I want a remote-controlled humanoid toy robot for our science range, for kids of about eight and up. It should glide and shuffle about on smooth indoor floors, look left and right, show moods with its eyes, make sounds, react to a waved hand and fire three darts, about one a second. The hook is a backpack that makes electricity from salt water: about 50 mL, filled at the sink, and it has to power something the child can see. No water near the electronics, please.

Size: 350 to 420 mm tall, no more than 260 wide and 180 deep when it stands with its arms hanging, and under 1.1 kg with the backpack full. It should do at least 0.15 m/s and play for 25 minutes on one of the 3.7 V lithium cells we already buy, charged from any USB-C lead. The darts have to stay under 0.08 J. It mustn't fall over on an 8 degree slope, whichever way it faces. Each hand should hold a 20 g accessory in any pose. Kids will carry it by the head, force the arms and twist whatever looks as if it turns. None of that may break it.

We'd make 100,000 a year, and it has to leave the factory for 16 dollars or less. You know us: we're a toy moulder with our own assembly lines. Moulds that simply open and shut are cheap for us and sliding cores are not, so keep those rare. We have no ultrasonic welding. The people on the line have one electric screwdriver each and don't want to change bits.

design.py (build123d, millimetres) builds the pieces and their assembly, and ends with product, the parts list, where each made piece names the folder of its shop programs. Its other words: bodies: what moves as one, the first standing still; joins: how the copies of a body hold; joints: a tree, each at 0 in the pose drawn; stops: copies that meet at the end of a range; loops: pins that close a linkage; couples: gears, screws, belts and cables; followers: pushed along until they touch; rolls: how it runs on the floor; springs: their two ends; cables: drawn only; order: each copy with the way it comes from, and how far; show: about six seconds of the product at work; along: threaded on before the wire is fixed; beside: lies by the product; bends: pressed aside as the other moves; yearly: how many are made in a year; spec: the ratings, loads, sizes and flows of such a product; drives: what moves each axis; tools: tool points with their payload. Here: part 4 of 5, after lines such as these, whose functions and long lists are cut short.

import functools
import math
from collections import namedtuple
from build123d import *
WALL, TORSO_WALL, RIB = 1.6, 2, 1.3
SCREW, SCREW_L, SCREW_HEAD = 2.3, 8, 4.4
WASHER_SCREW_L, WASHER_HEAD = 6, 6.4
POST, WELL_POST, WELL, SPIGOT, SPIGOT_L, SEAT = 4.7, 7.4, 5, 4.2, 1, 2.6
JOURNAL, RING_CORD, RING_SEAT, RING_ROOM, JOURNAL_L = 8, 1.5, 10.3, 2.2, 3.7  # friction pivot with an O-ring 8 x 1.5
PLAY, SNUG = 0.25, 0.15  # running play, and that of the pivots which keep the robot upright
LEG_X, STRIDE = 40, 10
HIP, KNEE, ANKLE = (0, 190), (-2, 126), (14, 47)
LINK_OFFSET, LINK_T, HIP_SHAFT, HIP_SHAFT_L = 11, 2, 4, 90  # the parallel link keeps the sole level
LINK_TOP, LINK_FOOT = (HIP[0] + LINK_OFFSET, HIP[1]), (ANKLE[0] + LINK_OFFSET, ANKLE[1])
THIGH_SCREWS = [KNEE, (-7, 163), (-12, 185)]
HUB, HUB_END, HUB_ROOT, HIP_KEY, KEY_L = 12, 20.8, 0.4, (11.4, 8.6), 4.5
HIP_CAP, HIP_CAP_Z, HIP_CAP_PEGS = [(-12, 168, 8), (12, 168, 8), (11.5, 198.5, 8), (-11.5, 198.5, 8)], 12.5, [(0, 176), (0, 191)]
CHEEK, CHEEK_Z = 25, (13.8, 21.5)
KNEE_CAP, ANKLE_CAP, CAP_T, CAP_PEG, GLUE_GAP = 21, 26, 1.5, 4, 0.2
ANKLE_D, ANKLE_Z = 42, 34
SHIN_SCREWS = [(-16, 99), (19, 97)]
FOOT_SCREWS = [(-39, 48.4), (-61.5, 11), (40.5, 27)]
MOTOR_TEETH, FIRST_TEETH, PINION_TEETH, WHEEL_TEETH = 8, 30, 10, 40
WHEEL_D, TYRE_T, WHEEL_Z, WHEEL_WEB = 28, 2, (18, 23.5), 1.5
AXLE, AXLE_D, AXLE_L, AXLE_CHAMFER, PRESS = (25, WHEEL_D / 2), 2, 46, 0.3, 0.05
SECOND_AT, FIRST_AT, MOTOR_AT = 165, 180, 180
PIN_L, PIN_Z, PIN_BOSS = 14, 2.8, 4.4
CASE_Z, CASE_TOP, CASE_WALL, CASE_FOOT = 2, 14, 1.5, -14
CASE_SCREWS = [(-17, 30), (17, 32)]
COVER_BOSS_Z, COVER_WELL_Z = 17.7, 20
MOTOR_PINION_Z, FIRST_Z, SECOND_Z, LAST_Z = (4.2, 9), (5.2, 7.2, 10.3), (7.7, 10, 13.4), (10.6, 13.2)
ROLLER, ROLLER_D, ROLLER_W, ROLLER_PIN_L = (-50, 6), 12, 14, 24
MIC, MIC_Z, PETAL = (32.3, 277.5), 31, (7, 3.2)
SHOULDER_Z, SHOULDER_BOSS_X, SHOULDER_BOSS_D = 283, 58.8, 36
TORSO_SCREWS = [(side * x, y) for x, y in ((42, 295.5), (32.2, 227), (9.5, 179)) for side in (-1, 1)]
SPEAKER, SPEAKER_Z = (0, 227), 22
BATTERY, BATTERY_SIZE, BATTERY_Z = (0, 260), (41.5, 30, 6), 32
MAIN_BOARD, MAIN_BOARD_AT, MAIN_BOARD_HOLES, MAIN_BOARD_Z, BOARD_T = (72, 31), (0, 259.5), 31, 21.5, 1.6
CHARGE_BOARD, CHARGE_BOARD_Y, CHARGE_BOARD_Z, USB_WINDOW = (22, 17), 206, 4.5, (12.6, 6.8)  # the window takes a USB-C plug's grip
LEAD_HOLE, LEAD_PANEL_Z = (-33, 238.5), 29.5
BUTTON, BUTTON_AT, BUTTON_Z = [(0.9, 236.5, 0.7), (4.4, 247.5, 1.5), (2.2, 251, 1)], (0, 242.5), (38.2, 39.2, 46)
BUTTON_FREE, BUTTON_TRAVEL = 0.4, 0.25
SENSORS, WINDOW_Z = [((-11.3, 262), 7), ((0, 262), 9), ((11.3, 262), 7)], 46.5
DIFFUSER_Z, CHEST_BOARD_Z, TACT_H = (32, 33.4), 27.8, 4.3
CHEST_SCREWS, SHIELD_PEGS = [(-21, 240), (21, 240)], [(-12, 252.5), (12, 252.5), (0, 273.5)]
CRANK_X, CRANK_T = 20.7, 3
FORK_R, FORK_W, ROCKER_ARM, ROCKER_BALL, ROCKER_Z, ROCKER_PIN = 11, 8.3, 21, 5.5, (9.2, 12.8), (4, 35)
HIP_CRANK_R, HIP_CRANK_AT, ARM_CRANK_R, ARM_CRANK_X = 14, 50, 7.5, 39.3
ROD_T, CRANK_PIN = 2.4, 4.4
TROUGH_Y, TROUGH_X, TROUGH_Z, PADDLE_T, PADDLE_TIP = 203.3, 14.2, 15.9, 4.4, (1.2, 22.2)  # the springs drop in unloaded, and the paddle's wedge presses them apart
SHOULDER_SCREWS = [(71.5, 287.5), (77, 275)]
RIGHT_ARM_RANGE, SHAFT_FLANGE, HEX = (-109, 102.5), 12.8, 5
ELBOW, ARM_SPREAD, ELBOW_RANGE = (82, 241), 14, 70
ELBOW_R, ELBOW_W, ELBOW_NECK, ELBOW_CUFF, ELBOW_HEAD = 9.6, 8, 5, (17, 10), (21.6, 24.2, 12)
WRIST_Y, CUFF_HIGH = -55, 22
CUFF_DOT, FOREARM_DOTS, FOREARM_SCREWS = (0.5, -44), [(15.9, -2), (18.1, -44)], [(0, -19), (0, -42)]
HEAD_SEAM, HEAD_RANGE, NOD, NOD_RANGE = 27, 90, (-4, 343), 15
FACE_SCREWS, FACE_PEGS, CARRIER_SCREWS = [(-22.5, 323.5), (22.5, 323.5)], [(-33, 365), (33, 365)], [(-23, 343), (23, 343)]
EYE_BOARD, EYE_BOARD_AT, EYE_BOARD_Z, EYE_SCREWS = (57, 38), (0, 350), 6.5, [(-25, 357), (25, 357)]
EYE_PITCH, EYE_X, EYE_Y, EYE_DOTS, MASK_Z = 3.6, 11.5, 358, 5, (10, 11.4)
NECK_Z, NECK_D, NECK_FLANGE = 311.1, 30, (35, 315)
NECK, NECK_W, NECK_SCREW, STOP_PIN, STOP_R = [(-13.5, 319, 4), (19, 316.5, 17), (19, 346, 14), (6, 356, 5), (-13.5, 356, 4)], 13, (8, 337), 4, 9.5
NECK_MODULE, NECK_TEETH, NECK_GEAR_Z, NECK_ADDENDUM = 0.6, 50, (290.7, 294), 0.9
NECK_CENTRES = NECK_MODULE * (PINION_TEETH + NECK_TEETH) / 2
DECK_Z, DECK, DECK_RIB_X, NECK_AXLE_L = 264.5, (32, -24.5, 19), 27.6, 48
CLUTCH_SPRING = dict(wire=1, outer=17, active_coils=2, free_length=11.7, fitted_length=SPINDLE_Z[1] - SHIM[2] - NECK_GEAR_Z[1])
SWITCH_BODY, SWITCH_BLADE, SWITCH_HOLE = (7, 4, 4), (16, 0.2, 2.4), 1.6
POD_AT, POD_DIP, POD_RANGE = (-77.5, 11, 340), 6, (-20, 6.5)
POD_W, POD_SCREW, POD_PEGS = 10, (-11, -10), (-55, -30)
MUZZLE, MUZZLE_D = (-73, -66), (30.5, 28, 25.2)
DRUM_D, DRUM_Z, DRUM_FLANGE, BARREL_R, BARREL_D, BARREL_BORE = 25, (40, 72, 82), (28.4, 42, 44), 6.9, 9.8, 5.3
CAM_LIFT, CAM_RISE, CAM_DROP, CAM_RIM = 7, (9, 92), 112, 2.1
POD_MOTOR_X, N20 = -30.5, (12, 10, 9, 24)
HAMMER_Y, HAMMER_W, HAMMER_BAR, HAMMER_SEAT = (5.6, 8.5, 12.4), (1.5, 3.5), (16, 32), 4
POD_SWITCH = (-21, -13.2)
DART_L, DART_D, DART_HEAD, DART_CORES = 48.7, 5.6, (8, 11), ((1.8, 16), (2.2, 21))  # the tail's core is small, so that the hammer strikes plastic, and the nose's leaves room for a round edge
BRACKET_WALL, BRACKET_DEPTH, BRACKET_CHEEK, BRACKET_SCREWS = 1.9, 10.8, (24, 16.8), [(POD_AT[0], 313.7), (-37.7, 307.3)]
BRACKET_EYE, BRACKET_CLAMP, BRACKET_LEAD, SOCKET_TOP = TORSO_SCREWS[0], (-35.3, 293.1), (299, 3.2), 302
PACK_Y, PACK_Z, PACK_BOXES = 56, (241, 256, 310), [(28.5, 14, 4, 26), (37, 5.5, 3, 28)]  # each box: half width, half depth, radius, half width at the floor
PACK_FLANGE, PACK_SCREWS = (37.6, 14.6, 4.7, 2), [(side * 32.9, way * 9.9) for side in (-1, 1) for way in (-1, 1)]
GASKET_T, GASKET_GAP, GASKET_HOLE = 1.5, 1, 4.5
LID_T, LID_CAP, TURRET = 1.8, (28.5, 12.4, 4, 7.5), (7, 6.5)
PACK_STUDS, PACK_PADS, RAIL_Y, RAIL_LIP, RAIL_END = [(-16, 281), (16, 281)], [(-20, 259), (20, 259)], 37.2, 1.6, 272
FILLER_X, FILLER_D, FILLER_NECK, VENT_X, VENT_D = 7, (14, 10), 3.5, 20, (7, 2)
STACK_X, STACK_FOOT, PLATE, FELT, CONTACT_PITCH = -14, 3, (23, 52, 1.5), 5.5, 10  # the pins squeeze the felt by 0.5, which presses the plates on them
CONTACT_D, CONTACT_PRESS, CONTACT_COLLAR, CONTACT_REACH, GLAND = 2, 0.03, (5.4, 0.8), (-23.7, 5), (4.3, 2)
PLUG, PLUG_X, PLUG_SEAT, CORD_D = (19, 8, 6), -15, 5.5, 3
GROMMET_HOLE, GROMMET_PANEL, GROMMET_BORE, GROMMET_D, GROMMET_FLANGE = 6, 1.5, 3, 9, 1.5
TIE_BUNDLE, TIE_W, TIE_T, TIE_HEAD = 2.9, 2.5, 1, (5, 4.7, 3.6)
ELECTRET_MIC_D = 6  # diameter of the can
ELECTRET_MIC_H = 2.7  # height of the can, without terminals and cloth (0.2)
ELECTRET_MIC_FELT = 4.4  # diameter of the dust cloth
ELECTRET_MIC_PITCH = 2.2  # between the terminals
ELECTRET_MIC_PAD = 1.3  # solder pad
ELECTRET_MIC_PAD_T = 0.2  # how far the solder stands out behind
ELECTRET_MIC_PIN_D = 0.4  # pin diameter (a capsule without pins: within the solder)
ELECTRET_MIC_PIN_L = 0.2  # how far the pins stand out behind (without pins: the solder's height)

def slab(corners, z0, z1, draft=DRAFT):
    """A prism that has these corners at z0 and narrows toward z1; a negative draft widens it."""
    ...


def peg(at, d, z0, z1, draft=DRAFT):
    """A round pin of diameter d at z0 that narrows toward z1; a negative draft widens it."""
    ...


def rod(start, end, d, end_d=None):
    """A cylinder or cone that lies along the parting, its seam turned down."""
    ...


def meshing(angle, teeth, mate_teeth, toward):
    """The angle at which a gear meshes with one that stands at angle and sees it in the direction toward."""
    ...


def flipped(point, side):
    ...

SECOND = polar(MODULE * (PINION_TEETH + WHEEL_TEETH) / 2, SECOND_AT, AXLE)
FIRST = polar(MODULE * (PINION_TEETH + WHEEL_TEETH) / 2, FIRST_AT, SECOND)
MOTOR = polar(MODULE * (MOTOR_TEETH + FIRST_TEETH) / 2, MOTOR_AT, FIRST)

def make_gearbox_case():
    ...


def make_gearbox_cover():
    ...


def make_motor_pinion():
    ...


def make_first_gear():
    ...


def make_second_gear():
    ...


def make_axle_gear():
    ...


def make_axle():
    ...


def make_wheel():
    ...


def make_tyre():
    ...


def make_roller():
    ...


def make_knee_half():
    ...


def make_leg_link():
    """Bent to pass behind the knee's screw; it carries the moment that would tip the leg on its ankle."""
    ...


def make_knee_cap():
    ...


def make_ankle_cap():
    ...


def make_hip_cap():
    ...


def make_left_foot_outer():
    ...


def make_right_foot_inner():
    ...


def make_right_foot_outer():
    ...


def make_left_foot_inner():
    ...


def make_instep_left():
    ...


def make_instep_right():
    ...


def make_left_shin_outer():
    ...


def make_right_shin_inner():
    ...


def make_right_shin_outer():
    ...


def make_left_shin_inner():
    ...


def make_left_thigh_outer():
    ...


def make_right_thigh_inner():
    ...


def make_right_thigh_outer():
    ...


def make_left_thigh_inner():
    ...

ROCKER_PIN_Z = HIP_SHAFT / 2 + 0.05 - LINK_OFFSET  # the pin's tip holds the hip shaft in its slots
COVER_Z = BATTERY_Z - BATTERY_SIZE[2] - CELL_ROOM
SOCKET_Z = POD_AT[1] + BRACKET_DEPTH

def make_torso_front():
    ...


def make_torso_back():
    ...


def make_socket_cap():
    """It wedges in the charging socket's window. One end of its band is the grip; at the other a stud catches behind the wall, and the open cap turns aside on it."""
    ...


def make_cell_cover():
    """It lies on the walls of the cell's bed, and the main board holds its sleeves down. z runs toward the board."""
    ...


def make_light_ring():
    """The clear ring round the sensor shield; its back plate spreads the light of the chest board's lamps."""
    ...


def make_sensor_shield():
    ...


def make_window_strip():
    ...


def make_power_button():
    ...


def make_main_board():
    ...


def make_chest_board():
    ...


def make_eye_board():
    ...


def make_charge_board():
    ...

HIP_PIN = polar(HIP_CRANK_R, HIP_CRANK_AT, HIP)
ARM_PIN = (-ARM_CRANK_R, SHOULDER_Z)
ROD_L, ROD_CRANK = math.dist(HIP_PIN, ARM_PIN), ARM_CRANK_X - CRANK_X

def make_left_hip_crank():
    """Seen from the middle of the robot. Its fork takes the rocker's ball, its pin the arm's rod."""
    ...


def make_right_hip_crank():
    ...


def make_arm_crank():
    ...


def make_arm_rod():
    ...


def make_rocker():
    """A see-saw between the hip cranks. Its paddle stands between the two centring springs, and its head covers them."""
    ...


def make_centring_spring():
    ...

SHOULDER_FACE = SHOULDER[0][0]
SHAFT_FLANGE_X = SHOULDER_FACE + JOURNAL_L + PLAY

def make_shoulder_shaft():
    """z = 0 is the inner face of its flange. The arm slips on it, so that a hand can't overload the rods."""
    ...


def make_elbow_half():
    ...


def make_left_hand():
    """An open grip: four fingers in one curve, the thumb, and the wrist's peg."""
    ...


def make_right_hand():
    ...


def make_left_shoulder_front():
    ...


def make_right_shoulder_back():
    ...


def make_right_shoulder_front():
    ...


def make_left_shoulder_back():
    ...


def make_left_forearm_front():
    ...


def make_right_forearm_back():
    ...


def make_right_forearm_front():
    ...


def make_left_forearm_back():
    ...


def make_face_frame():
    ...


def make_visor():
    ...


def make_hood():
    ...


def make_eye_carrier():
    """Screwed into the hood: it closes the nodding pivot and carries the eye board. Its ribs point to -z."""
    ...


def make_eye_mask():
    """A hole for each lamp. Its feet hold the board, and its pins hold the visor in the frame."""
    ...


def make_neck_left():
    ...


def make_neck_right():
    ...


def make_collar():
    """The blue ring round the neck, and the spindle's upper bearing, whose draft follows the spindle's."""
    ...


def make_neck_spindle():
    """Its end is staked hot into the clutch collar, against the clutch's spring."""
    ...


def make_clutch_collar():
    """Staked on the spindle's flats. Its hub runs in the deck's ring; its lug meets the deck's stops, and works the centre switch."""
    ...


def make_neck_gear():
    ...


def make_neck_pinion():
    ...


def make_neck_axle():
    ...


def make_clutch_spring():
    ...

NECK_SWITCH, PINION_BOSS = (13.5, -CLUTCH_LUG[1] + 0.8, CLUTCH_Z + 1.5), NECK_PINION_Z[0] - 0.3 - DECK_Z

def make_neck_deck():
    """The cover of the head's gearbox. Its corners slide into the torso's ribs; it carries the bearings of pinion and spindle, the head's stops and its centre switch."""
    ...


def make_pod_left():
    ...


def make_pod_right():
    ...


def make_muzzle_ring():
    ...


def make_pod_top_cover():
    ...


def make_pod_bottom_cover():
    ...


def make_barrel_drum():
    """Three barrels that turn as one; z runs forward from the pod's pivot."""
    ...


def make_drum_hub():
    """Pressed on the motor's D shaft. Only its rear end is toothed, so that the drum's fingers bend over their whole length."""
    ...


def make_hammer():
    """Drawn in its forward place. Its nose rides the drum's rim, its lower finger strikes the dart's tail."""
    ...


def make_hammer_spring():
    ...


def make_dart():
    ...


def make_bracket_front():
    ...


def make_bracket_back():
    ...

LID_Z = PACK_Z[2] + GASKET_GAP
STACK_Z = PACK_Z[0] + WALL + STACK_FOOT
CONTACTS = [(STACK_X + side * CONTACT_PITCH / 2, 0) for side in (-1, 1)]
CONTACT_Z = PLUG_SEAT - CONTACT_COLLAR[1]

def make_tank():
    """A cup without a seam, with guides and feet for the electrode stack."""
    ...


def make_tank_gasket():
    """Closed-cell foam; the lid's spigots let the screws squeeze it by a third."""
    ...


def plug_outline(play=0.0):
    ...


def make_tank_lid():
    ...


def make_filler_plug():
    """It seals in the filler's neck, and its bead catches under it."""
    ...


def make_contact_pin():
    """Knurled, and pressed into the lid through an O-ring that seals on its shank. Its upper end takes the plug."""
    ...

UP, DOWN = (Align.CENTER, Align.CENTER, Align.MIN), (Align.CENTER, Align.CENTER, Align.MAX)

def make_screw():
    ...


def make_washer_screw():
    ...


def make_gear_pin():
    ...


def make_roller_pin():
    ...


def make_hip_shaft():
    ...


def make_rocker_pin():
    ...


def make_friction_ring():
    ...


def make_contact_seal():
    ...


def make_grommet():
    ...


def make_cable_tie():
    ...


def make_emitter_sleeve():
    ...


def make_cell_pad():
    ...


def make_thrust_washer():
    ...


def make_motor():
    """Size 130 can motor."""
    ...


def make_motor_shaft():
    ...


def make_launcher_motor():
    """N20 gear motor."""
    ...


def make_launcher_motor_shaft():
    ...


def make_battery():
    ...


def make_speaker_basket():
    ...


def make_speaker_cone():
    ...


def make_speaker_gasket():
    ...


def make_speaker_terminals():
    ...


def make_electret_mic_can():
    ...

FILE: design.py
def make_electret_mic_cloth():
    with BuildPart() as cloth:
        with Locations((0, 0, ELECTRET_MIC_H)):
            Cylinder(ELECTRET_MIC_FELT / 2, 0.2, align=(Align.CENTER, Align.CENTER, Align.MIN))
    return cloth.part


def make_electret_mic_board():
    with BuildPart() as board:
        with Locations((0, 0, 0.2)):
            Cylinder(ELECTRET_MIC_D / 2 - 0.2, 0.4, align=(Align.CENTER, Align.CENTER, Align.MIN))
    return board.part


def make_electret_mic_terminals():
    with BuildPart() as terminals:
        with Locations((-ELECTRET_MIC_PITCH / 2, 0, 0.2), (ELECTRET_MIC_PITCH / 2, 0, 0.2)):
            Cylinder(ELECTRET_MIC_PAD / 2, ELECTRET_MIC_PAD_T + 0.2, align=(Align.CENTER, Align.CENTER, Align.MAX))
            Cylinder(ELECTRET_MIC_PIN_D / 2, ELECTRET_MIC_PIN_L + 0.2, align=(Align.CENTER, Align.CENTER, Align.MAX))
        with Locations((ELECTRET_MIC_PITCH / 2, 0, 0.2)):  # the track that joins ground to the can
            Box(ELECTRET_MIC_D / 2 - 0.6 - ELECTRET_MIC_PITCH / 2, ELECTRET_MIC_PAD / 2, 0.05, align=(Align.MIN, Align.CENTER, Align.MAX))
    return terminals.part


def make_tact_switch():
    with BuildPart() as switch:
        Box(6, 6, 3.5, align=UP)
        Box(8.4, 5.2, 0.3, align=UP)  # terminals
        with Locations((0, 0, 2.4)):
            Cylinder(1.85, 2, align=UP, mode=Mode.SUBTRACT)
    return switch.part


def make_tact_plunger():
    with BuildPart() as plunger:
        with Locations((0, 0, TACT_H)):
            Cylinder(1.75, TACT_H - 2.4 - BUTTON_TRAVEL, align=DOWN)
    return plunger.part


def make_leaf_switch():
    with BuildPart() as switch:
        Box(*SWITCH_BODY)
        with Locations((-SWITCH_BODY[0] / 2 - 0.7, -1), (-SWITCH_BODY[0] / 2 - 0.7, 1)):
            Box(1.4, 0.3, 1.5)  # terminals
        Hole(SWITCH_HOLE / 2)
    return switch.part


def make_switch_leaf():
    with BuildPart() as leaf:
        with Locations(((SWITCH_BODY[0] + SWITCH_BLADE[0]) / 2, 0)):
            Box(*SWITCH_BLADE)
    return leaf.part


def make_electrode():
    with BuildPart() as plate:
        Box(PLATE[2], *PLATE[:2])
    return plate.part


def make_separator():
    with BuildPart() as felt:
        Box(FELT, *PLATE[:2])
    return felt.part


def make_vent_membrane():
    """It lets the cell's hydrogen out, and keeps the brine in."""
    with BuildPart() as membrane:
        Cylinder(VENT_D[0] / 2, 0.2, align=DOWN)
    return membrane.part


def make_pack_plug():
    x = PLUG_X - PLUG[0] / 2
    with BuildPart() as plug:
        add(slab(plug_outline(), 0, PLUG[2], 0))
        fillet(plug.edges().group_by(Axis.Z)[-1], 1.2)
        add(rod((x + 1, 0, PLUG[2] / 2 + 0.3), (x - 4, 0, PLUG[2] / 2 + 0.3), CORD_D + 1.4, CORD_D + 0.6))
        add([peg(at, CONTACT_D - 0.02, 0, PLUG[2] - 1.2, 0) for at in CONTACTS], mode=Mode.SUBTRACT)
    return plug.part


# ================================================================ places; of each pair the left one comes first
SIDES = (1, -1)
SIDE, FRONT, FLIP = Plane.YZ.location, Plane.XZ.location, Rot(0, 180, 0)
BACK = FRONT * FLIP
LEGS = {s: Pos(s * LEG_X, 0, 0) * SIDE for s in SIDES}
ELBOWS = {s: Pos(s * ELBOW[0], 0, ELBOW[1]) * Rot(0, -s * ARM_SPREAD, 0) for s in SIDES}
FOREARMS = {s: ELBOWS[s] * FRONT for s in SIDES}
HEAD = Pos(0, -HEAD_SEAM, 0) * FRONT
LAUNCHER = Pos(POD_AT) * Rot(POD_DIP, 0, 0)
BORE = LAUNCHER * FRONT
ARM_BRACKET, TANK, LID = Pos(0, POD_AT[1], 0) * FRONT, Pos(0, PACK_Y, 0), Pos(0, PACK_Y, LID_Z)
NECK_BOX = Pos(AXLE[0] - NECK_CENTRES, AXLE[1], DECK_Z) * Rot(0, 0, 180)
GEARBOXES = [LEGS[1], LEGS[-1], NECK_BOX]
NECK_PINION_ANGLE = meshing(0, NECK_TEETH, PINION_TEETH, 180) - 180
SECOND_ANGLE = meshing(0, WHEEL_TEETH, PINION_TEETH, SECOND_AT)
FIRST_ANGLE = meshing(SECOND_ANGLE, WHEEL_TEETH, PINION_TEETH, FIRST_AT)
MOTOR_ANGLE = meshing(FIRST_ANGLE, FIRST_TEETH, MOTOR_TEETH, MOTOR_AT)
SWITCHES = [Pos(NECK_SWITCH) * Rot(0, 0, 180), LAUNCHER * SIDE * Pos(*POD_SWITCH) * Rot(0, 0, 180)]
MICROPHONE, LOUDSPEAKER = FRONT * Pos(*MIC, MIC_Z), BACK * Pos(*SPEAKER, SPEAKER_Z) * Rot(0, 0, 180)
ROD_X = CRANK_X - PLAY - ROD_T / 2
TIE = Pos(LEAD_HOLE[0], LEAD_PANEL_Z - GROMMET_PANEL - GROMMET_FLANGE - TIE_HEAD[1] / 2 - 0.1, LEAD_HOLE[1]) * Rot(0, -90, 0)


def facing(frame, at, z, side=1):
    """A place on a frame, z from its seam and looking away from it, on one side or the other."""
    return frame * Pos(at[0], at[1], side * z) * (FLIP if side < 0 else Location())


def inward(s, x, at):
    """A place on side s of the robot that looks at its middle."""
    return facing(SIDE, at, -x, -s)


def named(s):
    return "left" if s > 0 else "right"


SCREWS, WASHER_SCREWS, RINGS = {}, {}, {}
for s in SIDES:
    leg, side = LEGS[s], named(s)
    SCREWS[f"{side} gearbox"] = [facing(leg, at, CASE_TOP + CASE_WALL) for at in CASE_SCREWS]
    SCREWS[f"{side} instep"] = [facing(leg, LINK_FOOT, LINK_T / 2 + PLAY + WALL)]
    SCREWS[f"{side} shoe"] = [facing(leg, at, SEAT, -s) for at in FOOT_SCREWS]
    SCREWS[f"{side} leg"] = [facing(leg, at, SEAT, -s) for at in (*SHIN_SCREWS, ANKLE, *THIGH_SCREWS)]
    SCREWS[f"{side} hip"] = [inward(s, LEG_X - HUB_END - RIB, HIP)]
    SCREWS[f"{side} shoulder"] = [facing(FRONT, flipped(at, s), SEAT, -1) for at in SHOULDER_SCREWS]
    SCREWS[f"{side} forearm"] = [facing(FOREARMS[s], at, SEAT, -1) for at in FOREARM_SCREWS]
    WASHER_SCREWS[f"{side} hip"] = [inward(s, CRANK_X - ROD_T - 2 * PLAY, HIP_PIN)]
    WASHER_SCREWS[f"{side} crank"] = [inward(s, ARM_CRANK_X, (0, SHOULDER_Z))]
    WASHER_SCREWS[f"{side} rod"] = [inward(s, ARM_CRANK_X - ROD_T - 2 * PLAY, ARM_PIN)]
    RINGS[f"{side} shoulder"] = [inward(s, SHOULDER_FACE + RING_ROOM / 2, (0, SHOULDER_Z))]
    RINGS[f"{side} elbow"] = [facing(ELBOWS[s] * SIDE, (0, 0), ELBOW_W + PLAY + RING_ROOM / 2, way) for way in SIDES]
    RINGS[f"{side} wrist"] = [FOREARMS[s] * Pos(0, WRIST_Y + RING_ROOM / 2) * Rot(90, 0, 0)]
RINGS["nod"] = [facing(SIDE, NOD, NECK_W + PLAY + RING_ROOM / 2, s) for s in SIDES]
RINGS["tilt"] = [facing(LAUNCHER * SIDE, (0, 0), POD_W + PLAY + RING_ROOM / 2, s) for s in SIDES]
SCREWS |= {
    "neck gearbox": [facing(NECK_BOX, at, CASE_TOP + CASE_WALL) for at in CASE_SCREWS],
    "neck": [facing(SIDE, NECK_SCREW, SEAT)],
    "carrier": [facing(HEAD, at, WALL) for at in CARRIER_SCREWS],
    "eyes": [facing(HEAD, at, MASK_Z[0] - 0.4) for at in EYE_SCREWS],
    "face": [facing(HEAD, at, SEAT, -1) for at in FACE_SCREWS],
    "pod": [facing(LAUNCHER * SIDE, POD_SCREW, SEAT)],
    "bracket": [facing(ARM_BRACKET, at, SEAT, -1) for at in BRACKET_SCREWS],
    "bracket foot": [facing(FRONT, BRACKET_CLAMP, SOCKET_Z + TORSO_WALL, -1)],
    "tank": [facing(LID, at, LID_T + 0.2) for at in PACK_SCREWS],
    "main board": [facing(FRONT, (s * MAIN_BOARD_HOLES, MAIN_BOARD_AT[1]), BOARD_T - MAIN_BOARD_Z) for s in SIDES],
    "chest board": [facing(FRONT, at, BOARD_T - CHEST_BOARD_Z, -1) for at in CHEST_SCREWS],
    "torso": [facing(FRONT, at, SEAT, -1) for at in TORSO_SCREWS],
}
WASHER_SCREWS["charge board"] = [facing(FRONT, (0, CHARGE_BOARD_Y - 2.5), -CHARGE_BOARD_Z)]
WASHER_SCREWS["studs"] = [facing(FRONT, at, RAIL_Y + RAIL_LIP, -1) for at in PACK_STUDS]


def everywhere(groups, piece):
    return [place * piece for places in groups.values() for place in places]


def on_gearboxes(piece, at=(0, 0), z=0, angle=0):
    return [frame * Pos(*at, z) * Rot(0, 0, angle) * piece for frame in GEARBOXES]


def at_each(places, piece):
    return [place * piece for place in places]


if __name__ == "__main__":
    assembly = Compound(children=[
        FRONT * make_torso_front(),  # Torso front-1
        BACK * make_torso_back(),  # Torso back-1
        BACK * make_socket_cap(),  # Socket cap-1
        FRONT * make_light_ring(),  # Light ring-1
        FRONT * Pos(0, 0, DIFFUSER_Z[1]) * make_sensor_shield(),  # Sensor shield-1
        FRONT * make_window_strip(),  # Sensor window strip-1
        *at_each([facing(FRONT, at, CHEST_BOARD_Z - 0.2) for at, d in SENSORS[::2]], make_emitter_sleeve()),  # Emitter sleeve
        FRONT * make_power_button(),  # Power button-1
        facing(FRONT, SENSORS[1][0], CHEST_BOARD_Z - BOARD_T) * make_chest_board(),  # Chest board-1
        facing(FRONT, BUTTON_AT, CHEST_BOARD_Z) * make_tact_switch(),  # Tact switch-1
        facing(FRONT, BUTTON_AT, CHEST_BOARD_Z) * make_tact_plunger(),  # Tact switch plunger-1
        MICROPHONE * make_electret_mic_can(),  # Microphone can-1
        MICROPHONE * make_electret_mic_cloth(),  # Microphone cloth-1
        MICROPHONE * make_electret_mic_board(),  # Microphone board-1
        MICROPHONE * make_electret_mic_terminals(),  # Microphone terminals-1
        facing(FRONT, MAIN_BOARD_AT, -MAIN_BOARD_Z) * make_main_board(),  # Main board-1
        Pos(0, CHARGE_BOARD_Z + CHARGE_BOARD[1] / 2, CHARGE_BOARD_Y) * make_charge_board(),  # Charge board-1
        facing(BACK, BATTERY, BATTERY_Z - BATTERY_SIZE[2]) * make_battery(),  # Battery-1
        facing(BACK, BATTERY, COVER_Z) * make_cell_pad(),  # Cell pad-1
        facing(FRONT, BATTERY, -COVER_Z) * make_cell_cover(),  # Cell cover-1
        facing(FRONT, LEAD_HOLE, LEAD_PANEL_Z, -1) * make_grommet(),  # Grommet-1
        TIE * make_cable_tie(),  # Cable tie-1
        LOUDSPEAKER * make_speaker_basket(),  # Speaker basket-1
        LOUDSPEAKER * make_speaker_cone(),  # Speaker cone-1
        LOUDSPEAKER * make_speaker_gasket(),  # Speaker gasket-1
        LOUDSPEAKER * make_speaker_terminals(),  # Speaker terminals-1
        make_collar(),  # Collar-1

        LEGS[1] * make_left_foot_outer(),  # Left foot outer-1
        LEGS[1] * FLIP * make_left_foot_inner(),  # Left foot inner-1
        LEGS[-1] * FLIP * make_right_foot_outer(),  # Right foot outer-1
        LEGS[-1] * make_right_foot_inner(),  # Right foot inner-1
        *at_each(LEGS.values(), make_instep_left()),  # Instep left half
        *at_each([leg * FLIP for leg in LEGS.values()], make_instep_right()),  # Instep right half
        *on_gearboxes(make_gearbox_case()),  # Gearbox case
        *at_each(LEGS.values(), make_gearbox_cover()),  # Gearbox cover
        *on_gearboxes(make_motor(), MOTOR, CASE_Z),  # Motor
        *on_gearboxes(make_motor_shaft(), MOTOR, CASE_Z),  # Motor shaft
        *on_gearboxes(make_motor_pinion(), MOTOR, 0, MOTOR_ANGLE),  # Motor pinion
        *on_gearboxes(make_first_gear(), FIRST, 0, FIRST_ANGLE),  # First gear
        *on_gearboxes(make_second_gear(), SECOND, 0, SECOND_ANGLE),  # Second gear
        *on_gearboxes(make_axle_gear(), AXLE),  # Axle gear
        *at_each([facing(frame, at, PIN_Z) for frame in GEARBOXES for at in (FIRST, SECOND)], make_gear_pin()),  # Gear pin
        *at_each([facing(leg, AXLE, -AXLE_L / 2) for leg in LEGS.values()], make_axle()),  # Axle
        *at_each([facing(leg, AXLE, WHEEL_Z[0], way) for leg in LEGS.values() for way in SIDES], make_wheel()),  # Wheel
        *at_each([facing(leg, AXLE, WHEEL_Z[0] + 1, way) for leg in LEGS.values() for way in SIDES], make_tyre()),  # Tyre
        *at_each([facing(leg, ROLLER, 0) for leg in LEGS.values()], make_roller()),  # Toe roller
        *at_each([facing(leg, ROLLER, -ROLLER_PIN_L / 2) for leg in LEGS.values()], make_roller_pin()),  # Roller pin

        LEGS[1] * make_left_shin_outer(),  # Left shin outer-1
        LEGS[1] * FLIP * make_left_shin_inner(),  # Left shin inner-1
        LEGS[-1] * FLIP * make_right_shin_outer(),  # Right shin outer-1
        LEGS[-1] * make_right_shin_inner(),  # Right shin inner-1
        LEGS[1] * make_left_thigh_outer(),  # Left thigh outer-1
        LEGS[1] * FLIP * make_left_thigh_inner(),  # Left thigh inner-1
        LEGS[-1] * FLIP * make_right_thigh_outer(),  # Right thigh outer-1
        LEGS[-1] * make_right_thigh_inner(),  # Right thigh inner-1
        *at_each([facing(leg, KNEE, 0, way) for leg in LEGS.values() for way in SIDES], make_knee_half()),  # Knee half
        *at_each(LEGS.values(), make_leg_link()),  # Leg link
        *at_each([facing(LEGS[s], (0, 0), HIP_CAP_Z, s) for s in SIDES], make_hip_cap()),  # Hip cap
        *at_each([facing(LEGS[s], KNEE, CHEEK_Z[1] - CAP_T, s) for s in SIDES], make_knee_cap()),  # Knee cap
        *at_each([facing(LEGS[s], ANKLE, ANKLE_Z - CAP_T, s) for s in SIDES], make_ankle_cap()),  # Outer ankle cap
        *at_each([facing(LEGS[s], ANKLE, ANKLE_Z - CAP_T, -s) for s in SIDES], make_ankle_cap()),  # Inner ankle cap

        facing(SIDE, LINK_TOP, -HIP_SHAFT_L / 2) * make_hip_shaft(),  # Hip shaft-1
        inward(1, CRANK_X + CRANK_T, HIP) * make_left_hip_crank(),  # Left hip crank-1
        inward(-1, CRANK_X + CRANK_T, HIP) * make_right_hip_crank(),  # Right hip crank-1
        facing(FRONT, HIP, FORK_R) * make_rocker(),  # Rocker-1
        facing(FRONT, HIP, ROCKER_PIN_Z) * make_rocker_pin(),  # Rocker pin-1

        *at_each([facing(SIDE, (-TROUGH_Z, TROUGH_Y), PADDLE_T / 2, s) for s in SIDES], make_centring_spring()),  # Centring spring
        *at_each([Plane((s * ROD_X, *HIP_PIN), (0, ARM_PIN[0] - HIP_PIN[0], ARM_PIN[1] - HIP_PIN[1]), (s, 0, 0)).location for s in SIDES], make_arm_rod()),  # Arm rod
        *at_each([inward(s, ARM_CRANK_X + CRANK_T, (0, SHOULDER_Z)) * Rot(0, 0, 90 - s * 90) for s in SIDES], make_arm_crank()),  # Arm crank
        *at_each([inward(s, SHAFT_FLANGE_X, (0, SHOULDER_Z)) for s in SIDES], make_shoulder_shaft()),  # Shoulder shaft

        FRONT * make_left_shoulder_front(),  # Left shoulder front-1
        BACK * make_left_shoulder_back(),  # Left shoulder back-1
        FRONT * make_right_shoulder_front(),  # Right shoulder front-1
        BACK * make_right_shoulder_back(),  # Right shoulder back-1
        *at_each([facing(ELBOWS[s] * SIDE, (0, 0), 0, way) for s in SIDES for way in SIDES], make_elbow_half()),  # Elbow half
        FOREARMS[1] * make_left_forearm_front(),  # Left forearm front-1
        FOREARMS[1] * FLIP * make_left_forearm_back(),  # Left forearm back-1
        FOREARMS[-1] * make_right_forearm_front(),  # Right forearm front-1
        FOREARMS[-1] * FLIP * make_right_forearm_back(),  # Right forearm back-1
        FOREARMS[1] * Pos(0, WRIST_Y) * make_left_hand(),  # Left hand-1
        FOREARMS[-1] * Pos(0, WRIST_Y) * make_right_hand(),  # Right hand-1

        NECK_BOX * make_neck_deck(),  # Neck deck-1
        facing(NECK_BOX, AXLE, 1 - COVER_BOSS_Z) * make_neck_axle(),  # Neck axle-1
        facing(NECK_BOX, AXLE, -DECK_Z) * Rot(0, 0, NECK_PINION_ANGLE) * make_neck_pinion(),  # Neck pinion-1
        make_neck_gear(),  # Neck gear-1
        make_clutch_collar(),  # Clutch collar-1
        Pos(0, 0, NECK_GEAR_Z[1]) * make_clutch_spring(),  # Clutch spring-1
        Pos(0, 0, NECK_GEAR_Z[1] + CLUTCH_SPRING["fitted_length"]) * make_thrust_washer(),  # Thrust washer-1
        make_neck_spindle(),  # Neck spindle-1
        SIDE * make_neck_left(),  # Neck left-1
        SIDE * FLIP * make_neck_right(),  # Neck right-1
        HEAD * FLIP * make_hood(),  # Head hood-1
        HEAD * make_face_frame(),  # Face frame-1
        HEAD * make_visor(),  # Visor-1
        HEAD * make_eye_carrier(),  # Eye carrier-1
        facing(HEAD, EYE_BOARD_AT, EYE_BOARD_Z) * make_eye_board(),  # Eye board-1
        HEAD * make_eye_mask(),  # Eye mask-1
        *at_each(SWITCHES, make_leaf_switch()),  # Leaf switch
        *at_each(SWITCHES, make_switch_leaf()),  # Switch leaf

        ARM_BRACKET * make_bracket_front(),  # Bracket front-1
        ARM_BRACKET * FLIP * make_bracket_back(),  # Bracket back-1
        LAUNCHER * SIDE * make_pod_left(),  # Pod left-1
        LAUNCHER * SIDE * FLIP * make_pod_right(),  # Pod right-1
        LAUNCHER * Rot(0, 0, 90) * make_pod_top_cover(),  # Pod top cover-1
        LAUNCHER * Rot(0, 0, 90) * Rot(180, 0, 0) * make_pod_bottom_cover(),  # Pod bottom cover-1
        BORE * Pos(0, 0, -MUZZLE[1]) * make_muzzle_ring(),  # Muzzle ring-1
        BORE * make_barrel_drum(),  # Barrel drum-1
        BORE * make_drum_hub(),  # Drum hub-1
        BORE * Pos(0, 0, -POD_MOTOR_X) * make_launcher_motor(),  # Launcher motor-1
        BORE * Pos(0, 0, -POD_MOTOR_X) * make_launcher_motor_shaft(),  # Launcher motor shaft-1
        LAUNCHER * SIDE * Pos(CAM_LIFT, 0) * make_hammer(),  # Hammer-1
        BORE * Pos(0, sum(HAMMER_Y[1:]) / 2, -HAMMER_SEAT) * make_hammer_spring(),  # Hammer spring-1
        *at_each([Pos(-LEG_X - DART_L / 2, y, DART_D / 2 - 0.3) * Rot(0, 88.2, 0) for y in (89, 98, 107)], make_dart()),  # Dart

        TANK * make_tank(),  # Tank-1
        facing(LID, (0, 0), -GASKET_GAP) * make_tank_gasket(),  # Tank gasket-1
        LID * make_tank_lid(),  # Tank lid-1
        facing(LID, (FILLER_X, 0), LID_CAP[3]) * make_filler_plug(),  # Filler plug-1
        facing(LID, (VENT_X, 0), LID_CAP[3] - WALL) * make_vent_membrane(),  # Vent membrane-1
        facing(TANK, (STACK_X - (CONTACT_PITCH - CONTACT_D - PLATE[2]) / 2, 0), STACK_Z + PLATE[1] / 2) * make_electrode(),  # Anode-1
        facing(TANK, (STACK_X + (CONTACT_PITCH - CONTACT_D - PLATE[2]) / 2, 0), STACK_Z + PLATE[1] / 2) * make_electrode(),  # Cathode-1
        facing(TANK, (STACK_X, 0), STACK_Z + PLATE[1] / 2) * make_separator(),  # Separator-1
        *at_each([facing(LID, at, CONTACT_Z) for at in CONTACTS], make_contact_pin()),  # Contact pin
        *at_each([facing(LID, at, CONTACT_Z - GLAND[1] / 2) for at in CONTACTS], make_contact_seal()),  # Contact seal
        facing(LID, (0, 0), PLUG_SEAT) * make_pack_plug(),  # Pack plug-1

        *everywhere(RINGS, make_friction_ring()),  # Friction ring
        *everywhere(WASHER_SCREWS, make_washer_screw()),  # Washer screw
        *everywhere(SCREWS, make_screw()),  # Screw
    ])


# ================================================================ product
def made(material, finish, *names):
    return {name: {"folder": name.lower().replace(" ", "_"), "material": material, "finish": finish} for name in names}


def pair(*names):
    return [f"{side} {name}" for name in names for side in ("Left", "Right")]


SPEAKER_UNIT, MICROPHONE_UNIT = "small loudspeaker 28 x 5, 8 ohm, 0.5 W, with polyester cone and foam gasket", "electret microphone capsule 6 x 2.7, solder pads, -42 dB"
MOTOR_UNIT = "small brushed DC motor 130, 3.7 V, 9000 rpm, 0.9 A stalled, with knurled shaft and varistor ring"
STACK_UNIT = "electrode stack for water-activated cells, magnesium, felt and carbon, 52 x 23 x 8.5, 1.5 V"
PIECES = {
    **made("ABS", "white plastic", "Torso front", "Torso back", "Sensor shield", "Head hood", "Face frame", "Pod top cover", "Pod bottom cover",
           *pair("foot outer", "foot inner", "shin outer", "shin inner", "thigh outer", "thigh inner", "shoulder front", "shoulder back", "forearm front", "forearm back", "hand")),
    **made("ABS", "black plastic", "Instep left half", "Instep right half", "Knee half", "Elbow half", "Neck left", "Neck right", "Eye carrier", "Eye mask",
           "Bracket front", "Bracket back", "Pod left", "Pod right", "Muzzle ring"),
    **made("ABS", "#c8161d plastic", "Power button", "Barrel drum", "Tank", "Tank lid"),
    **made("ABS", "#1aa3d9 plastic", "Collar", "Hip cap"),
    **made("ABS", "#2fc4b2 plastic", "Knee cap"),
    "Outer ankle cap": {"folder": "ankle_cap", "material": "ABS", "finish": "#2fc4b2 plastic"},
    "Inner ankle cap": {"folder": "ankle_cap", "material": "ABS", "finish": "white plastic"},
    **made("ABS", "grey plastic", "Gearbox case", "Gearbox cover", "Neck deck", "Cell cover"),
    **made("PC", "#9a9cb8 plastic", "Light ring"),
    **made("PC", "#101014 plastic", "Visor", "Sensor window strip"),
    **made("acetal (POM)", "#efe9d8 plastic", "Motor pinion", "First gear", "Second gear", "Axle gear", "Wheel", "Toe roller", *pair("hip crank"), "Rocker", "Arm rod", "Arm crank",
           "Shoulder shaft", "Neck pinion", "Neck gear", "Clutch collar", "Hammer", "Drum hub"),
    "Neck spindle": {"folder": "neck_spindle", "material": "acetal (POM)", "finish": "#efe9d8 plastic", "set": True},
    **made("structural steel S355", "zinc steel", "Leg link"),
    **made("PP", "#c8161d plastic", "Dart"),
    **made("TPE", "black rubber", "Tyre"),
    **made("silicone", "#c8161d rubber", "Filler plug", "Socket cap"),
    **made("foam", "black foam", "Tank gasket"),
    **made("cold-heading steel C10C", "zinc steel", "Axle", "Neck axle"),
    **made("brass C260", "nickel", "Contact pin"),
    **made("spring steel", "steel", "Centring spring", "Clutch spring", "Hammer spring"),
    **made("FR4", "green", "Main board", "Chest board", "Eye board", "Charge board"),
    "Screw": {"bought": f"TAPPING {SCREW}x{SCREW_L}"},
    "Washer screw": {"bought": "washer-head cross-recess tapping screw 2.3 x 6", "material": "steel", "finish": "zinc steel", "grams": 0.4,
                     "threads": [{"male": True, "d": SCREW, "pitch": -1, "from": [0, 0, 0], "to": [0, 0, -WASHER_SCREW_L]}]},
    "Gear pin": {"bought": f"ISO2338 {AXLE_D}x{PIN_L}"},
    "Roller pin": {"bought": f"ISO2338 {AXLE_D}x{ROLLER_PIN_L}"},
    "Hip shaft": {"bought": f"ISO2338 {HIP_SHAFT}x{HIP_SHAFT_L}"},
    "Rocker pin": {"bought": f"ISO2338 {ROCKER_PIN[0]}x{ROCKER_PIN[1]}"},
    "Friction ring": {"bought": f"ORING {JOURNAL}x{RING_CORD}"},
    "Contact seal": {"bought": f"ORING 2x{RING_CORD}"},
    "Grommet": {"bought": "rubber grommet for a 6 mm hole, 6 x 3, 1.5 mm panel", "material": "rubber", "finish": "black rubber", "grams": 0.23, "flexible": True},
    "Cable tie": {"bought": "cable tie 2.5 x 100, nylon, 80 N", "material": "pa66", "finish": "natural white nylon", "grams": 0.3, "flexible": True},
    "Emitter sleeve": {"bought": "black silicone sleeving 4.8 x 3.8, cut to 17.2", "material": "silicone", "finish": "black rubber", "grams": 0.14},
    "Cell pad": {"bought": "self-adhesive foam tape, 20 x 1.5, cut to 28", "material": "foam", "finish": "black foam", "grams": 0.1},
    "Vent membrane": {"bought": "self-adhesive hydrophobic vent membrane, acrylic copolymer on nylon, 7 across, watertight to 0.3 bar", "material": "acrylic", "finish": "white plastic", "grams": 0.01},
    "Pack plug": {"bought": "moulded right-angle plug, two 2 mm sockets at 10 mm pitch, 12 V 1 A, on a 3 mm two-core cord", "material": "PVC", "finish": "black plastic", "grams": 1.3},
    "Thrust washer": {"bought": "shim washer DIN 988 13 x 19 x 0.5", "material": "steel", "finish": "steel", "grams": 0.6},
    "Motor": {"bought": MOTOR_UNIT, "material": "steel", "finish": "zinc steel", "grams": 16.6},
    "Motor shaft": {"bought": MOTOR_UNIT, "material": "steel", "finish": "steel", "grams": 0.27},
    "Launcher motor": {"bought": "micro metal gear motor N20, 3 V, 30 rpm", "material": "steel", "finish": "zinc steel", "grams": 8.5},
    "Launcher motor shaft": {"bought": "micro metal gear motor N20, 3 V, 30 rpm", "material": "steel", "finish": "steel", "grams": 1.5},
    "Battery": {"bought": "lithium polymer pouch cell 603040, 3.7 V, 0.7 Ah, 5 C, with protection board and thermistor", "material": "foil pouch, lithium polymer", "finish": "silver foil", "grams": 15.4},
    "Speaker basket": {"bought": SPEAKER_UNIT, "material": "zinc steel", "finish": "zinc steel", "grams": 5.2},
    "Speaker cone": {"bought": SPEAKER_UNIT, "material": "polyester film", "finish": "black", "grams": 0.16, "flexible": True},
    "Speaker gasket": {"bought": SPEAKER_UNIT, "material": "foam", "finish": "black foam", "grams": 0.02},
    "Speaker terminals": {"bought": SPEAKER_UNIT, "material": "epoxy board with solder pads", "finish": "green", "grams": 0.03},
    "Microphone can": {"bought": MICROPHONE_UNIT, "material": "aluminium", "finish": "aluminium", "grams": 0.16},
    "Microphone cloth": {"bought": MICROPHONE_UNIT, "material": "polyester cloth", "finish": "black", "grams": 0.001},
    "Microphone board": {"bought": MICROPHONE_UNIT, "material": "glass epoxy board", "finish": "green", "grams": 0.084},
    "Microphone terminals": {"bought": MICROPHONE_UNIT, "material": "tinned copper", "finish": "tin", "grams": 0.004},
    "Tact switch": {"bought": "tactile switch 6 x 6 x 4.3, surface mount, 1.6 N", "material": "PA6", "finish": "black plastic", "grams": 0.2},
    "Tact switch plunger": {"bought": "tactile switch 6 x 6 x 4.3, surface mount, 1.6 N", "material": "PA6", "finish": "black plastic", "grams": 0.03},
    "Leaf switch": {"bought": "miniature leaf switch, 16 V 0.5 A", "material": "PA6", "finish": "black plastic", "grams": 0.2},
    "Switch leaf": {"bought": "miniature leaf switch, 16 V 0.5 A", "material": "phosphor bronze", "finish": "brass", "grams": 0.05, "flexible": True},
    "Anode": {"bought": STACK_UNIT, "material": "magnesium", "finish": "aluminium", "grams": 3.5},
    "Cathode": {"bought": STACK_UNIT, "material": "carbon", "finish": "black", "grams": 2.5},
    "Separator": {"bought": STACK_UNIT, "material": "felt", "finish": "white felt", "grams": 1.2},
}
X, Y, Z = (1, 0, 0), (0, 1, 0), (0, 0, 1)


def spot(frame, x=0, y=0, z=0):
    return [round(v, 3) for v in (frame * Pos(x, y, z)).position]


def heading(frame, axis, sign=1):
    return [round(sign * (b - a), 5) + 0 for a, b in zip(frame.position, (frame * Pos(axis)).position)]


def minus(axis):
    return [-v for v in axis]


def copies(name, *numbers):
    return [f"{name}-{n}" for n in numbers]


def listed(name, groups, *keys):
    """The copies of a screw or ring that these groups have."""
    owners = [key for key, places in groups.items() for _ in places]
    return [f"{name}-{n}" for n, key in enumerate(owners, 1) if key in keys]


screws = functools.partial(listed, "Screw", SCREWS)
washer_screws = functools.partial(listed, "Washer screw", WASHER_SCREWS)
rings = functools.partial(listed, "Friction ring", RINGS)
BODIES, JOINS, JOINTS, STOPS, LOOPS, COUPLES, DRIVES = {"torso": ["Torso front-1"]}, [], [], [], [], [], []


def hinge(name, on, moves, members, place, axis, span=None, stops=(), **more):
    """A body and the hinge that carries it. stops: the two copies that meet at each end of its range."""
    BODIES[moves] = members
    JOINTS.append({"name": name, "type": "hinge", "on": on, "moves": moves, "at": list(place), "axis": list(axis), **({"range": list(span)} if span else {}), **more})
    STOPS.extend({"joint": name, "at": end, "between": list(between)} for end, between in zip(span or (), stops))


def join(kind, *pairs):
    JOINS.extend([a, b, kind] for a, b in pairs)


def gear_train(n, name, on, output):
    """The gears and the rotor of gearbox n, which follow the joint output; its last gear is on the axle."""
    frame, driver, before = GEARBOXES[n - 1], output, f"Axle gear-{n}"
    for part, centre, members, step in (("second gear", SECOND, [f"Second gear-{n}"], WHEEL_TEETH / PINION_TEETH), ("first gear", FIRST, [f"First gear-{n}"], WHEEL_TEETH / PINION_TEETH),
                                        ("rotor", MOTOR, [f"Motor pinion-{n}", f"Motor shaft-{n}"], FIRST_TEETH / MOTOR_TEETH)):
        hinge(f"{name} {part}", on, f"{name} {part}", members, spot(frame, *centre, LAST_Z[0]), heading(frame, Z))
        COUPLES.append({"follows": f"{name} {part}", "drive": driver, "ratio": -step, "between": [members[0], before]})
        driver, before = f"{name} {part}", members[0]
    join("press", (f"Motor pinion-{n}", f"Motor shaft-{n}"), (f"Motor-{n}", f"Gearbox case-{n}"))  # the motor wedges in its drafted cradle, and a rib stands behind it


RIGHT_ARM_STOPS = RIGHT_ARM_RANGE, [("Right shoulder back-1", "Bracket back-1"), ("Right forearm front-1", "Pod bottom cover-1")]  # the left arm turns all round
for n, s in enumerate(SIDES, 1):
    side, Side, leg, two = named(s), named(s).title(), LEGS[s], (2 * n - 1, 2 * n)
    halves = lambda limb, *names: [f"{Side} {limb} {name}-1" for name in names]
    hinge(f"{side} hip", "torso", f"{side} leg", [*halves("thigh", "outer", "inner"), *halves("shin", "outer", "inner"), *copies("Knee half", *two), f"Hip cap-{n}", f"Knee cap-{n}", f"Outer ankle cap-{n}",
                                                 f"Inner ankle cap-{n}", f"{Side} hip crank-1", *screws(f"{side} leg", f"{side} hip"), *washer_screws(f"{side} hip")],
          spot(leg, *HIP), X, (-STRIDE, STRIDE), [(f"{Side} thigh inner-1", "Hip shaft-1")] * 2, holds_by="load")  # the foot's pull swings the leg against the centring springs
    hinge(f"{side} ankle", f"{side} leg", f"{side} foot", [*halves("foot", "outer", "inner"), f"Instep left half-{n}", f"Instep right half-{n}", f"Gearbox case-{n}", f"Gearbox cover-{n}", f"Motor-{n}",
                                                          *copies("Gear pin", *two), f"Roller pin-{n}", *screws(f"{side} gearbox", f"{side} instep", f"{side} shoe")], spot(leg, *ANKLE), X, (-STRIDE, STRIDE))
    hinge(f"{side} leg link", "torso", f"{side} leg link", [f"Leg link-{n}"], spot(leg, *LINK_TOP), X, (-STRIDE, STRIDE))
    hinge(f"{side} wheels", f"{side} foot", f"{side} wheels", [f"Axle-{n}", f"Axle gear-{n}", *copies("Wheel", *two), *copies("Tyre", *two)], spot(leg, *AXLE), X)
    hinge(f"{side} toe roller", f"{side} foot", f"{side} toe roller", [f"Toe roller-{n}"], spot(leg, *ROLLER), X)
    gear_train(n, side, f"{side} foot", f"{side} wheels")
    hinge(f"{side} arm rod", f"{side} leg", f"{side} arm rod", [f"Arm rod-{n}"], (s * ROD_X, *HIP_PIN), X, (-12, 12))
    hinge(f"{side} arm swing", "torso", f"{side} shoulder shaft", [f"Shoulder shaft-{n}", f"Arm crank-{n}", *rings(f"{side} shoulder"), *washer_screws(f"{side} crank", f"{side} rod")],
          (s * SHOULDER_BOSS_X, 0, SHOULDER_Z), X, (-16, 16))
    hinge(f"{side} shoulder", f"{side} shoulder shaft", f"{side} upper arm", [*halves("shoulder", "front", "back"), *copies("Elbow half", *two), *rings(f"{side} elbow"), *screws(f"{side} shoulder")],
          (s * SHOULDER_FACE, 0, SHOULDER_Z), minus(X), *(() if s > 0 else RIGHT_ARM_STOPS), holds_by=[*rings(f"{side} shoulder"), f"{Side} shoulder front-1"])
    hinge(f"{side} elbow", f"{side} upper arm", f"{side} forearm", [*halves("forearm", "front", "back"), *screws(f"{side} forearm")],
          spot(ELBOWS[s]), heading(ELBOWS[s], X, -1), (0, ELBOW_RANGE), [(f"Elbow half-{2 * n}", half) for half in halves("forearm", "back", "front")], holds_by=[rings(f"{side} elbow")[0], f"{Side} forearm front-1"])
    hinge(f"{side} wrist", f"{side} forearm", f"{side} hand", [f"{Side} hand-1", *rings(f"{side} wrist")], spot(FOREARMS[s], 0, WRIST_Y), heading(FOREARMS[s], Y), holds_by=[*rings(f"{side} wrist"), f"{Side} forearm front-1"])
    LOOPS += [{"between": [f"{side} leg link", f"{side} foot"], "at": spot(leg, *LINK_FOOT), "axis": X},
              {"between": [f"{side} arm rod", f"{side} shoulder shaft"], "at": [s * (ROD_X + ROD_CRANK), *ARM_PIN], "axis": X},
              {"between": [f"{side} leg", "rocker"], "type": "slot", "at": [s * ROCKER_ARM, -FORK_R, HIP[1]], "axis": X, "along": list(Vector(s * FORK_R, ROCKER_ARM).normalized())}]
    DRIVES.append({"joint": f"{side} wheels", "by": [f"Motor-{n}", f"Motor shaft-{n}"], "rated": 0.03, "peak": 0.09, "speed": 720})
    join("press", (f"Axle gear-{n}", f"Axle-{n}"), *((f"Wheel-{k}", f"Axle-{n}") for k in two), *((f"Tyre-{k}", f"Wheel-{k}") for k in two))
    join("glue", (f"Hip cap-{n}", f"{Side} thigh outer-1"), (f"Knee cap-{n}", f"{Side} thigh outer-1"), (f"Outer ankle cap-{n}", f"{Side} shin outer-1"))
    join("glue", (f"Inner ankle cap-{n}", f"{Side} shin inner-1"))  # by a dab of hot melt: it is prised off to reach the ankle's screw

hinge("rocker", "torso", "rocker", ["Rocker-1"], (0, -FORK_R, HIP[1]), Y, (-5.3, 5.3))
hinge("head turn", "torso", "neck", ["Neck spindle-1", "Neck left-1", "Neck right-1", "Neck gear-1", "Clutch collar-1", "Clutch spring-1", "Thrust washer-1", *screws("neck"), *rings("nod")],
      (0, 0, NECK_Z), Z, (-HEAD_RANGE, HEAD_RANGE))
hinge("head nod", "neck", "head", ["Head hood-1", "Face frame-1", "Visor-1", "Eye carrier-1", "Eye board-1", "Eye mask-1", *screws("carrier", "eyes", "face")],
      (0, *NOD), minus(X), (0, NOD_RANGE), [("Neck left-1", "Head hood-1"), ("Neck left-1", "Eye carrier-1")], holds_by=[rings("nod")[0], "Head hood-1"])
hinge("neck axle", "torso", "neck axle", ["Neck axle-1", "Axle gear-3", "Neck pinion-1"], spot(NECK_BOX, *AXLE, CASE_TOP), Z)
COUPLES.append({"follows": "neck axle", "drive": "head turn", "ratio": -NECK_TEETH / PINION_TEETH, "between": ["Neck pinion-1", "Neck gear-1"]})
gear_train(3, "neck", "torso", "neck axle")
hinge("launcher tilt", "torso", "launcher", ["Pod left-1", "Pod right-1", "Pod top cover-1", "Pod bottom cover-1", "Muzzle ring-1", "Launcher motor-1", "Leaf switch-2", "Switch leaf-2", "Hammer spring-1", *screws("pod"), *rings("tilt")],
      POD_AT, X, POD_RANGE, [("Pod left-1", "Bracket front-1"), ("Pod right-1", "Bracket back-1")], holds_by=[rings("tilt")[0], "Bracket back-1"])
hinge("barrels", "launcher", "barrels", ["Barrel drum-1", "Drum hub-1", "Launcher motor shaft-1"], spot(BORE, z=DRUM_Z[0]), heading(BORE, Z, -1))
BODIES |= {"hammer": ["Hammer-1"], "button": ["Power button-1", "Tact switch plunger-1"]}
JOINTS += [{"name": "hammer", "type": "slide", "on": "launcher", "moves": "hammer", "at": spot(BORE, 0, HAMMER_Y[2], HAMMER_BAR[0]), "axis": heading(BORE, Z), "range": [0, CAM_LIFT]},
           {"name": "power button", "type": "slide", "on": "torso", "moves": "button", "at": spot(FRONT, *BUTTON_AT, BUTTON_Z[0]), "axis": Y, "range": [-BUTTON_FREE, BUTTON_TRAVEL],
            "holds_by": ["Tact switch plunger-1", "Tact switch-1"]}]
STOPS += [{"joint": "power button", "at": -BUTTON_FREE, "between": ["Power button-1", "Sensor shield-1"]}, {"joint": "power button", "at": BUTTON_TRAVEL, "between": ["Tact switch plunger-1", "Tact switch-1"]}]
DRIVES += [{"joint": "head turn", "by": ["Motor-3", "Motor shaft-3"], "rated": 0.04, "peak": 0.05, "speed": 140},  # the clutch slips at the peak
           {"joint": "barrels", "by": ["Launcher motor-1", "Launcher motor shaft-1"], "rated": 0.06, "peak": 0.1, "speed": 120}]
join("press", ("Axle gear-3", "Neck axle-1"), ("Neck pinion-1", "Neck axle-1"), ("Drum hub-1", "Launcher motor shaft-1"),
     *((sleeve, "Sensor window strip-1") for sleeve in copies("Emitter sleeve", 1, 2)))
join("stake", ("Neck spindle-1", "Clutch collar-1"))
join("snap", ("Filler plug-1", "Tank lid-1"), ("Tank-1", "Torso back-1"), ("Socket cap-1", "Torso back-1"))
join("press", *((pin, "Tank lid-1") for pin in copies("Contact pin", 1, 2)), ("Pack plug-1", "Contact pin-1"))
join("glue", ("Sensor shield-1", "Light ring-1"), ("Speaker gasket-1", "Torso back-1"), ("Microphone can-1", "Torso front-1"), ("Leaf switch-1", "Neck deck-1"), ("Leaf switch-2", "Pod right-1"),
     ("Muzzle ring-1", "Pod left-1"), ("Pod top cover-1", "Pod left-1"), ("Pod bottom cover-1", "Pod left-1"))
join("glue", ("Cell pad-1", "Cell cover-1"), ("Vent membrane-1", "Tank lid-1"))  # both are self-adhesive
join("solder", ("Tact switch-1", "Chest board-1"))
SPRING_Y = sum(HAMMER_Y[1:]) / 2
SPRINGS = [*({"copy": f"Centring spring-{n}", "from": ["rocker", [s * PADDLE_T / 2, -TROUGH_Z, TROUGH_Y]], "to": ["torso", [s * TROUGH_X, -TROUGH_Z, TROUGH_Y]]} for n, s in enumerate(SIDES, 1)),
           {"copy": "Hammer spring-1", "from": ["launcher", spot(BORE, 0, SPRING_Y, -HAMMER_SEAT)], "to": ["hammer", spot(BORE, 0, SPRING_Y, HAMMER_BAR[0] - CAM_LIFT)]}]


# ================================================================ order of assembly
def put(names, side=None, travel=40, **more):
    step = {"put": [names] if isinstance(names, str) else list(names), **more}
    return step | {"from": list(side), "travel": travel} if side else step


def unit(bought):
    return [f"{name}-1" for name, piece in PIECES.items() if piece.get("bought") == bought]


def group(name, *steps):
    return {"group": name, "steps": list(steps)}


def gearbox_steps(n, axle, lid, fasteners):
    up = heading(GEARBOXES[n - 1], Z)
    return [group(f"axle {n}", put(axle), put(f"Axle gear-{n}", up)), put(f"Gearbox case-{n}"), put([f"Motor-{n}", f"Motor shaft-{n}"], minus(up), 30), put(f"Motor pinion-{n}", up, 15),
            put(copies("Gear pin", 2 * n - 1, 2 * n), up, 20), put(f"First gear-{n}", up, 20), put(f"Second gear-{n}", up, 20), put(f"@axle {n}", up, 45), put(lid, up, 25), put(fasteners, up, 20)]


def side_steps(n, s):
    """One side of the robot: foot, leg, rod and arm, linked before they go into the torso."""
    side, Side, out, two = named(s), named(s).title(), [s, 0, 0], (2 * n - 1, 2 * n)
    inner, elbow_x = minus(out), heading(ELBOWS[s], X)
    right_shoe, left_shoe = (f"{Side} foot {half}-1" for half in ("inner", "outer")[::s])
    arm = [group(f"{side} elbow link", put(f"Elbow half-{two[0]}"), put(f"Elbow half-{two[1]}", minus(elbow_x), 15), put(rings(f"{side} elbow")[0], elbow_x, 10), put(rings(f"{side} elbow")[1], minus(elbow_x), 10)),
           group(f"{side} hand", put(f"{Side} hand-1"), put(rings(f"{side} wrist"), in_place="opened")),
           group(f"{side} shaft", put(f"Shoulder shaft-{n}"), put(rings(f"{side} shoulder"), inner, 30)),
           put(f"{Side} forearm front-1"), put(f"@{side} elbow link", Y), put(f"@{side} hand", Y), put(f"{Side} forearm back-1", Y), put(screws(f"{side} forearm"), Y, 30),
           put(f"{Side} shoulder front-1", minus(Y)), put(f"@{side} shaft", Y), put(f"{Side} shoulder back-1", Y), put(screws(f"{side} shoulder"), Y, 30),
           put(f"Arm crank-{n}", inner, 10), put(washer_screws(f"{side} crank"), inner, 15)]
    wheels = [step for k, towards in zip(two, (X, minus(X))) for step in (put(f"Wheel-{k}", towards, 15), put(f"Tyre-{k}", towards, 15))]
    outer_leg = put(f"Knee half-{two[s < 0]}"), put(f"{Side} shin outer-1", out), put(f"{Side} thigh outer-1", out)
    return [group(f"{side} arm", *arm), group(f"{side} outer leg", *outer_leg), *gearbox_steps(n, f"Axle-{n}", f"Gearbox cover-{n}", screws(f"{side} gearbox")), *wheels,
            put(f"Instep right half-{n}", minus(X)), put(f"Leg link-{n}", X), put(f"Instep left half-{n}", X), put(screws(f"{side} instep"), X, 35),
            put(right_shoe, minus(X), 70), put(f"Roller pin-{n}", X, 30), put(f"Toe roller-{n}", X, 30), put(left_shoe, X, 70), put(screws(f"{side} shoe"), inner),
            put(f"@{side} outer leg", out, 70), put(f"Knee half-{two[s > 0]}", inner),
            put(f"{Side} shin inner-1", inner, 70), put(f"{Side} thigh inner-1", inner), put(screws(f"{side} leg"), inner, 45),
            put([f"Hip cap-{n}", f"Knee cap-{n}", f"Outer ankle cap-{n}"], out, 15), put(f"Inner ankle cap-{n}", inner, 15),
            put(f"{Side} hip crank-1", inner, 15), put(screws(f"{side} hip"), inner, 15), put(f"@{side} arm", out), put(f"Arm rod-{n}", inner, 15), put(washer_screws(f"{side} hip", f"{side} rod"), inner, 15)]


FORWARD, POD_UP = heading(BORE, Z), heading(BORE, Y)
ORDER = [
    group("left side", *side_steps(1, 1)),
    group("right side", *side_steps(2, -1)),
    group("limbs", put("@left side"), put("Hip shaft-1", minus(X), 100), put("@right side", minus(X), 60)),
    group("neck", put("Neck spindle-1"), *(put(name, minus(Z), 30) for name in ("Collar-1", "Thrust washer-1", "Clutch spring-1", "Neck gear-1", "Clutch collar-1")),
          put("Neck right-1", minus(X)), put("Neck left-1", X), put(screws("neck"), X, 25), put(rings("nod")[0], X, 10), put(rings("nod")[1], minus(X), 10),
          put("Head hood-1", path=[[0, 5.6, 0], [0, 0, 50]]), put("Eye carrier-1", minus(Y)), put(screws("carrier"), minus(Y), 20), put("Eye board-1", minus(Y), 20), put("Eye mask-1", minus(Y), 20),
          put(screws("eyes"), minus(Y), 20), put("Visor-1", minus(Y), 25), put("Face frame-1", minus(Y), 25), put(screws("face"), Y, 30)),
    group("head and its drive", *gearbox_steps(3, "Neck axle-1", "Neck deck-1", screws("neck gearbox")), put("Neck pinion-1", Z, 20), put(["Leaf switch-1", "Switch leaf-1"], Z, 15), put("@neck", Z)),
    group("sensor shield", put("Sensor shield-1"), put("Sensor window strip-1", Y, 20), put(copies("Emitter sleeve", 1, 2), Y, 20), put("Power button-1", Y, 20), put("Light ring-1", Y, 20)),
    group("chest board", put("Chest board-1"), put(["Tact switch-1", "Tact switch plunger-1"], minus(Y), 10)),
    group("barrels", put(["Launcher motor-1", "Launcher motor shaft-1"]), put("Drum hub-1", FORWARD, 15), put("Barrel drum-1", FORWARD, 20)),
    group("hammer", put("Hammer-1"), put("Hammer spring-1", minus(FORWARD), 10)),
    group("pod", put("Pod right-1"), put("@barrels", X), put("@hammer", X), put(["Leaf switch-2", "Switch leaf-2"], X), put("Pod left-1", X), put(screws("pod"), X, 25),
          put("Muzzle ring-1", FORWARD, 25), put(rings("tilt")[0], X, 10), put(rings("tilt")[1], minus(X), 10)),
    group("launcher", put("Bracket back-1"), put("@pod", minus(Y)), put("Bracket front-1", path=[[0, -5.6, 0], [0, 0, -60]]), put(screws("bracket"), Y, 25), put("Pod top cover-1", POD_UP, 30), put("Pod bottom cover-1", minus(POD_UP), 30)),
    group("lid", put("Tank lid-1"), put("Vent membrane-1", minus(Z), 25), put(copies("Contact seal", 1, 2), Z, 10), put(copies("Contact pin", 1, 2), Z, 30), put("Filler plug-1", Z, 15)),
    group("water cell", put("Tank-1"), put(unit(STACK_UNIT), Z, 70), put("Tank gasket-1", Z, 10), put("@lid", Z, 25), put(screws("tank"), Z, 20)),
    group("cell cover", put("Cell cover-1"), put("Cell pad-1", Y, 10)),
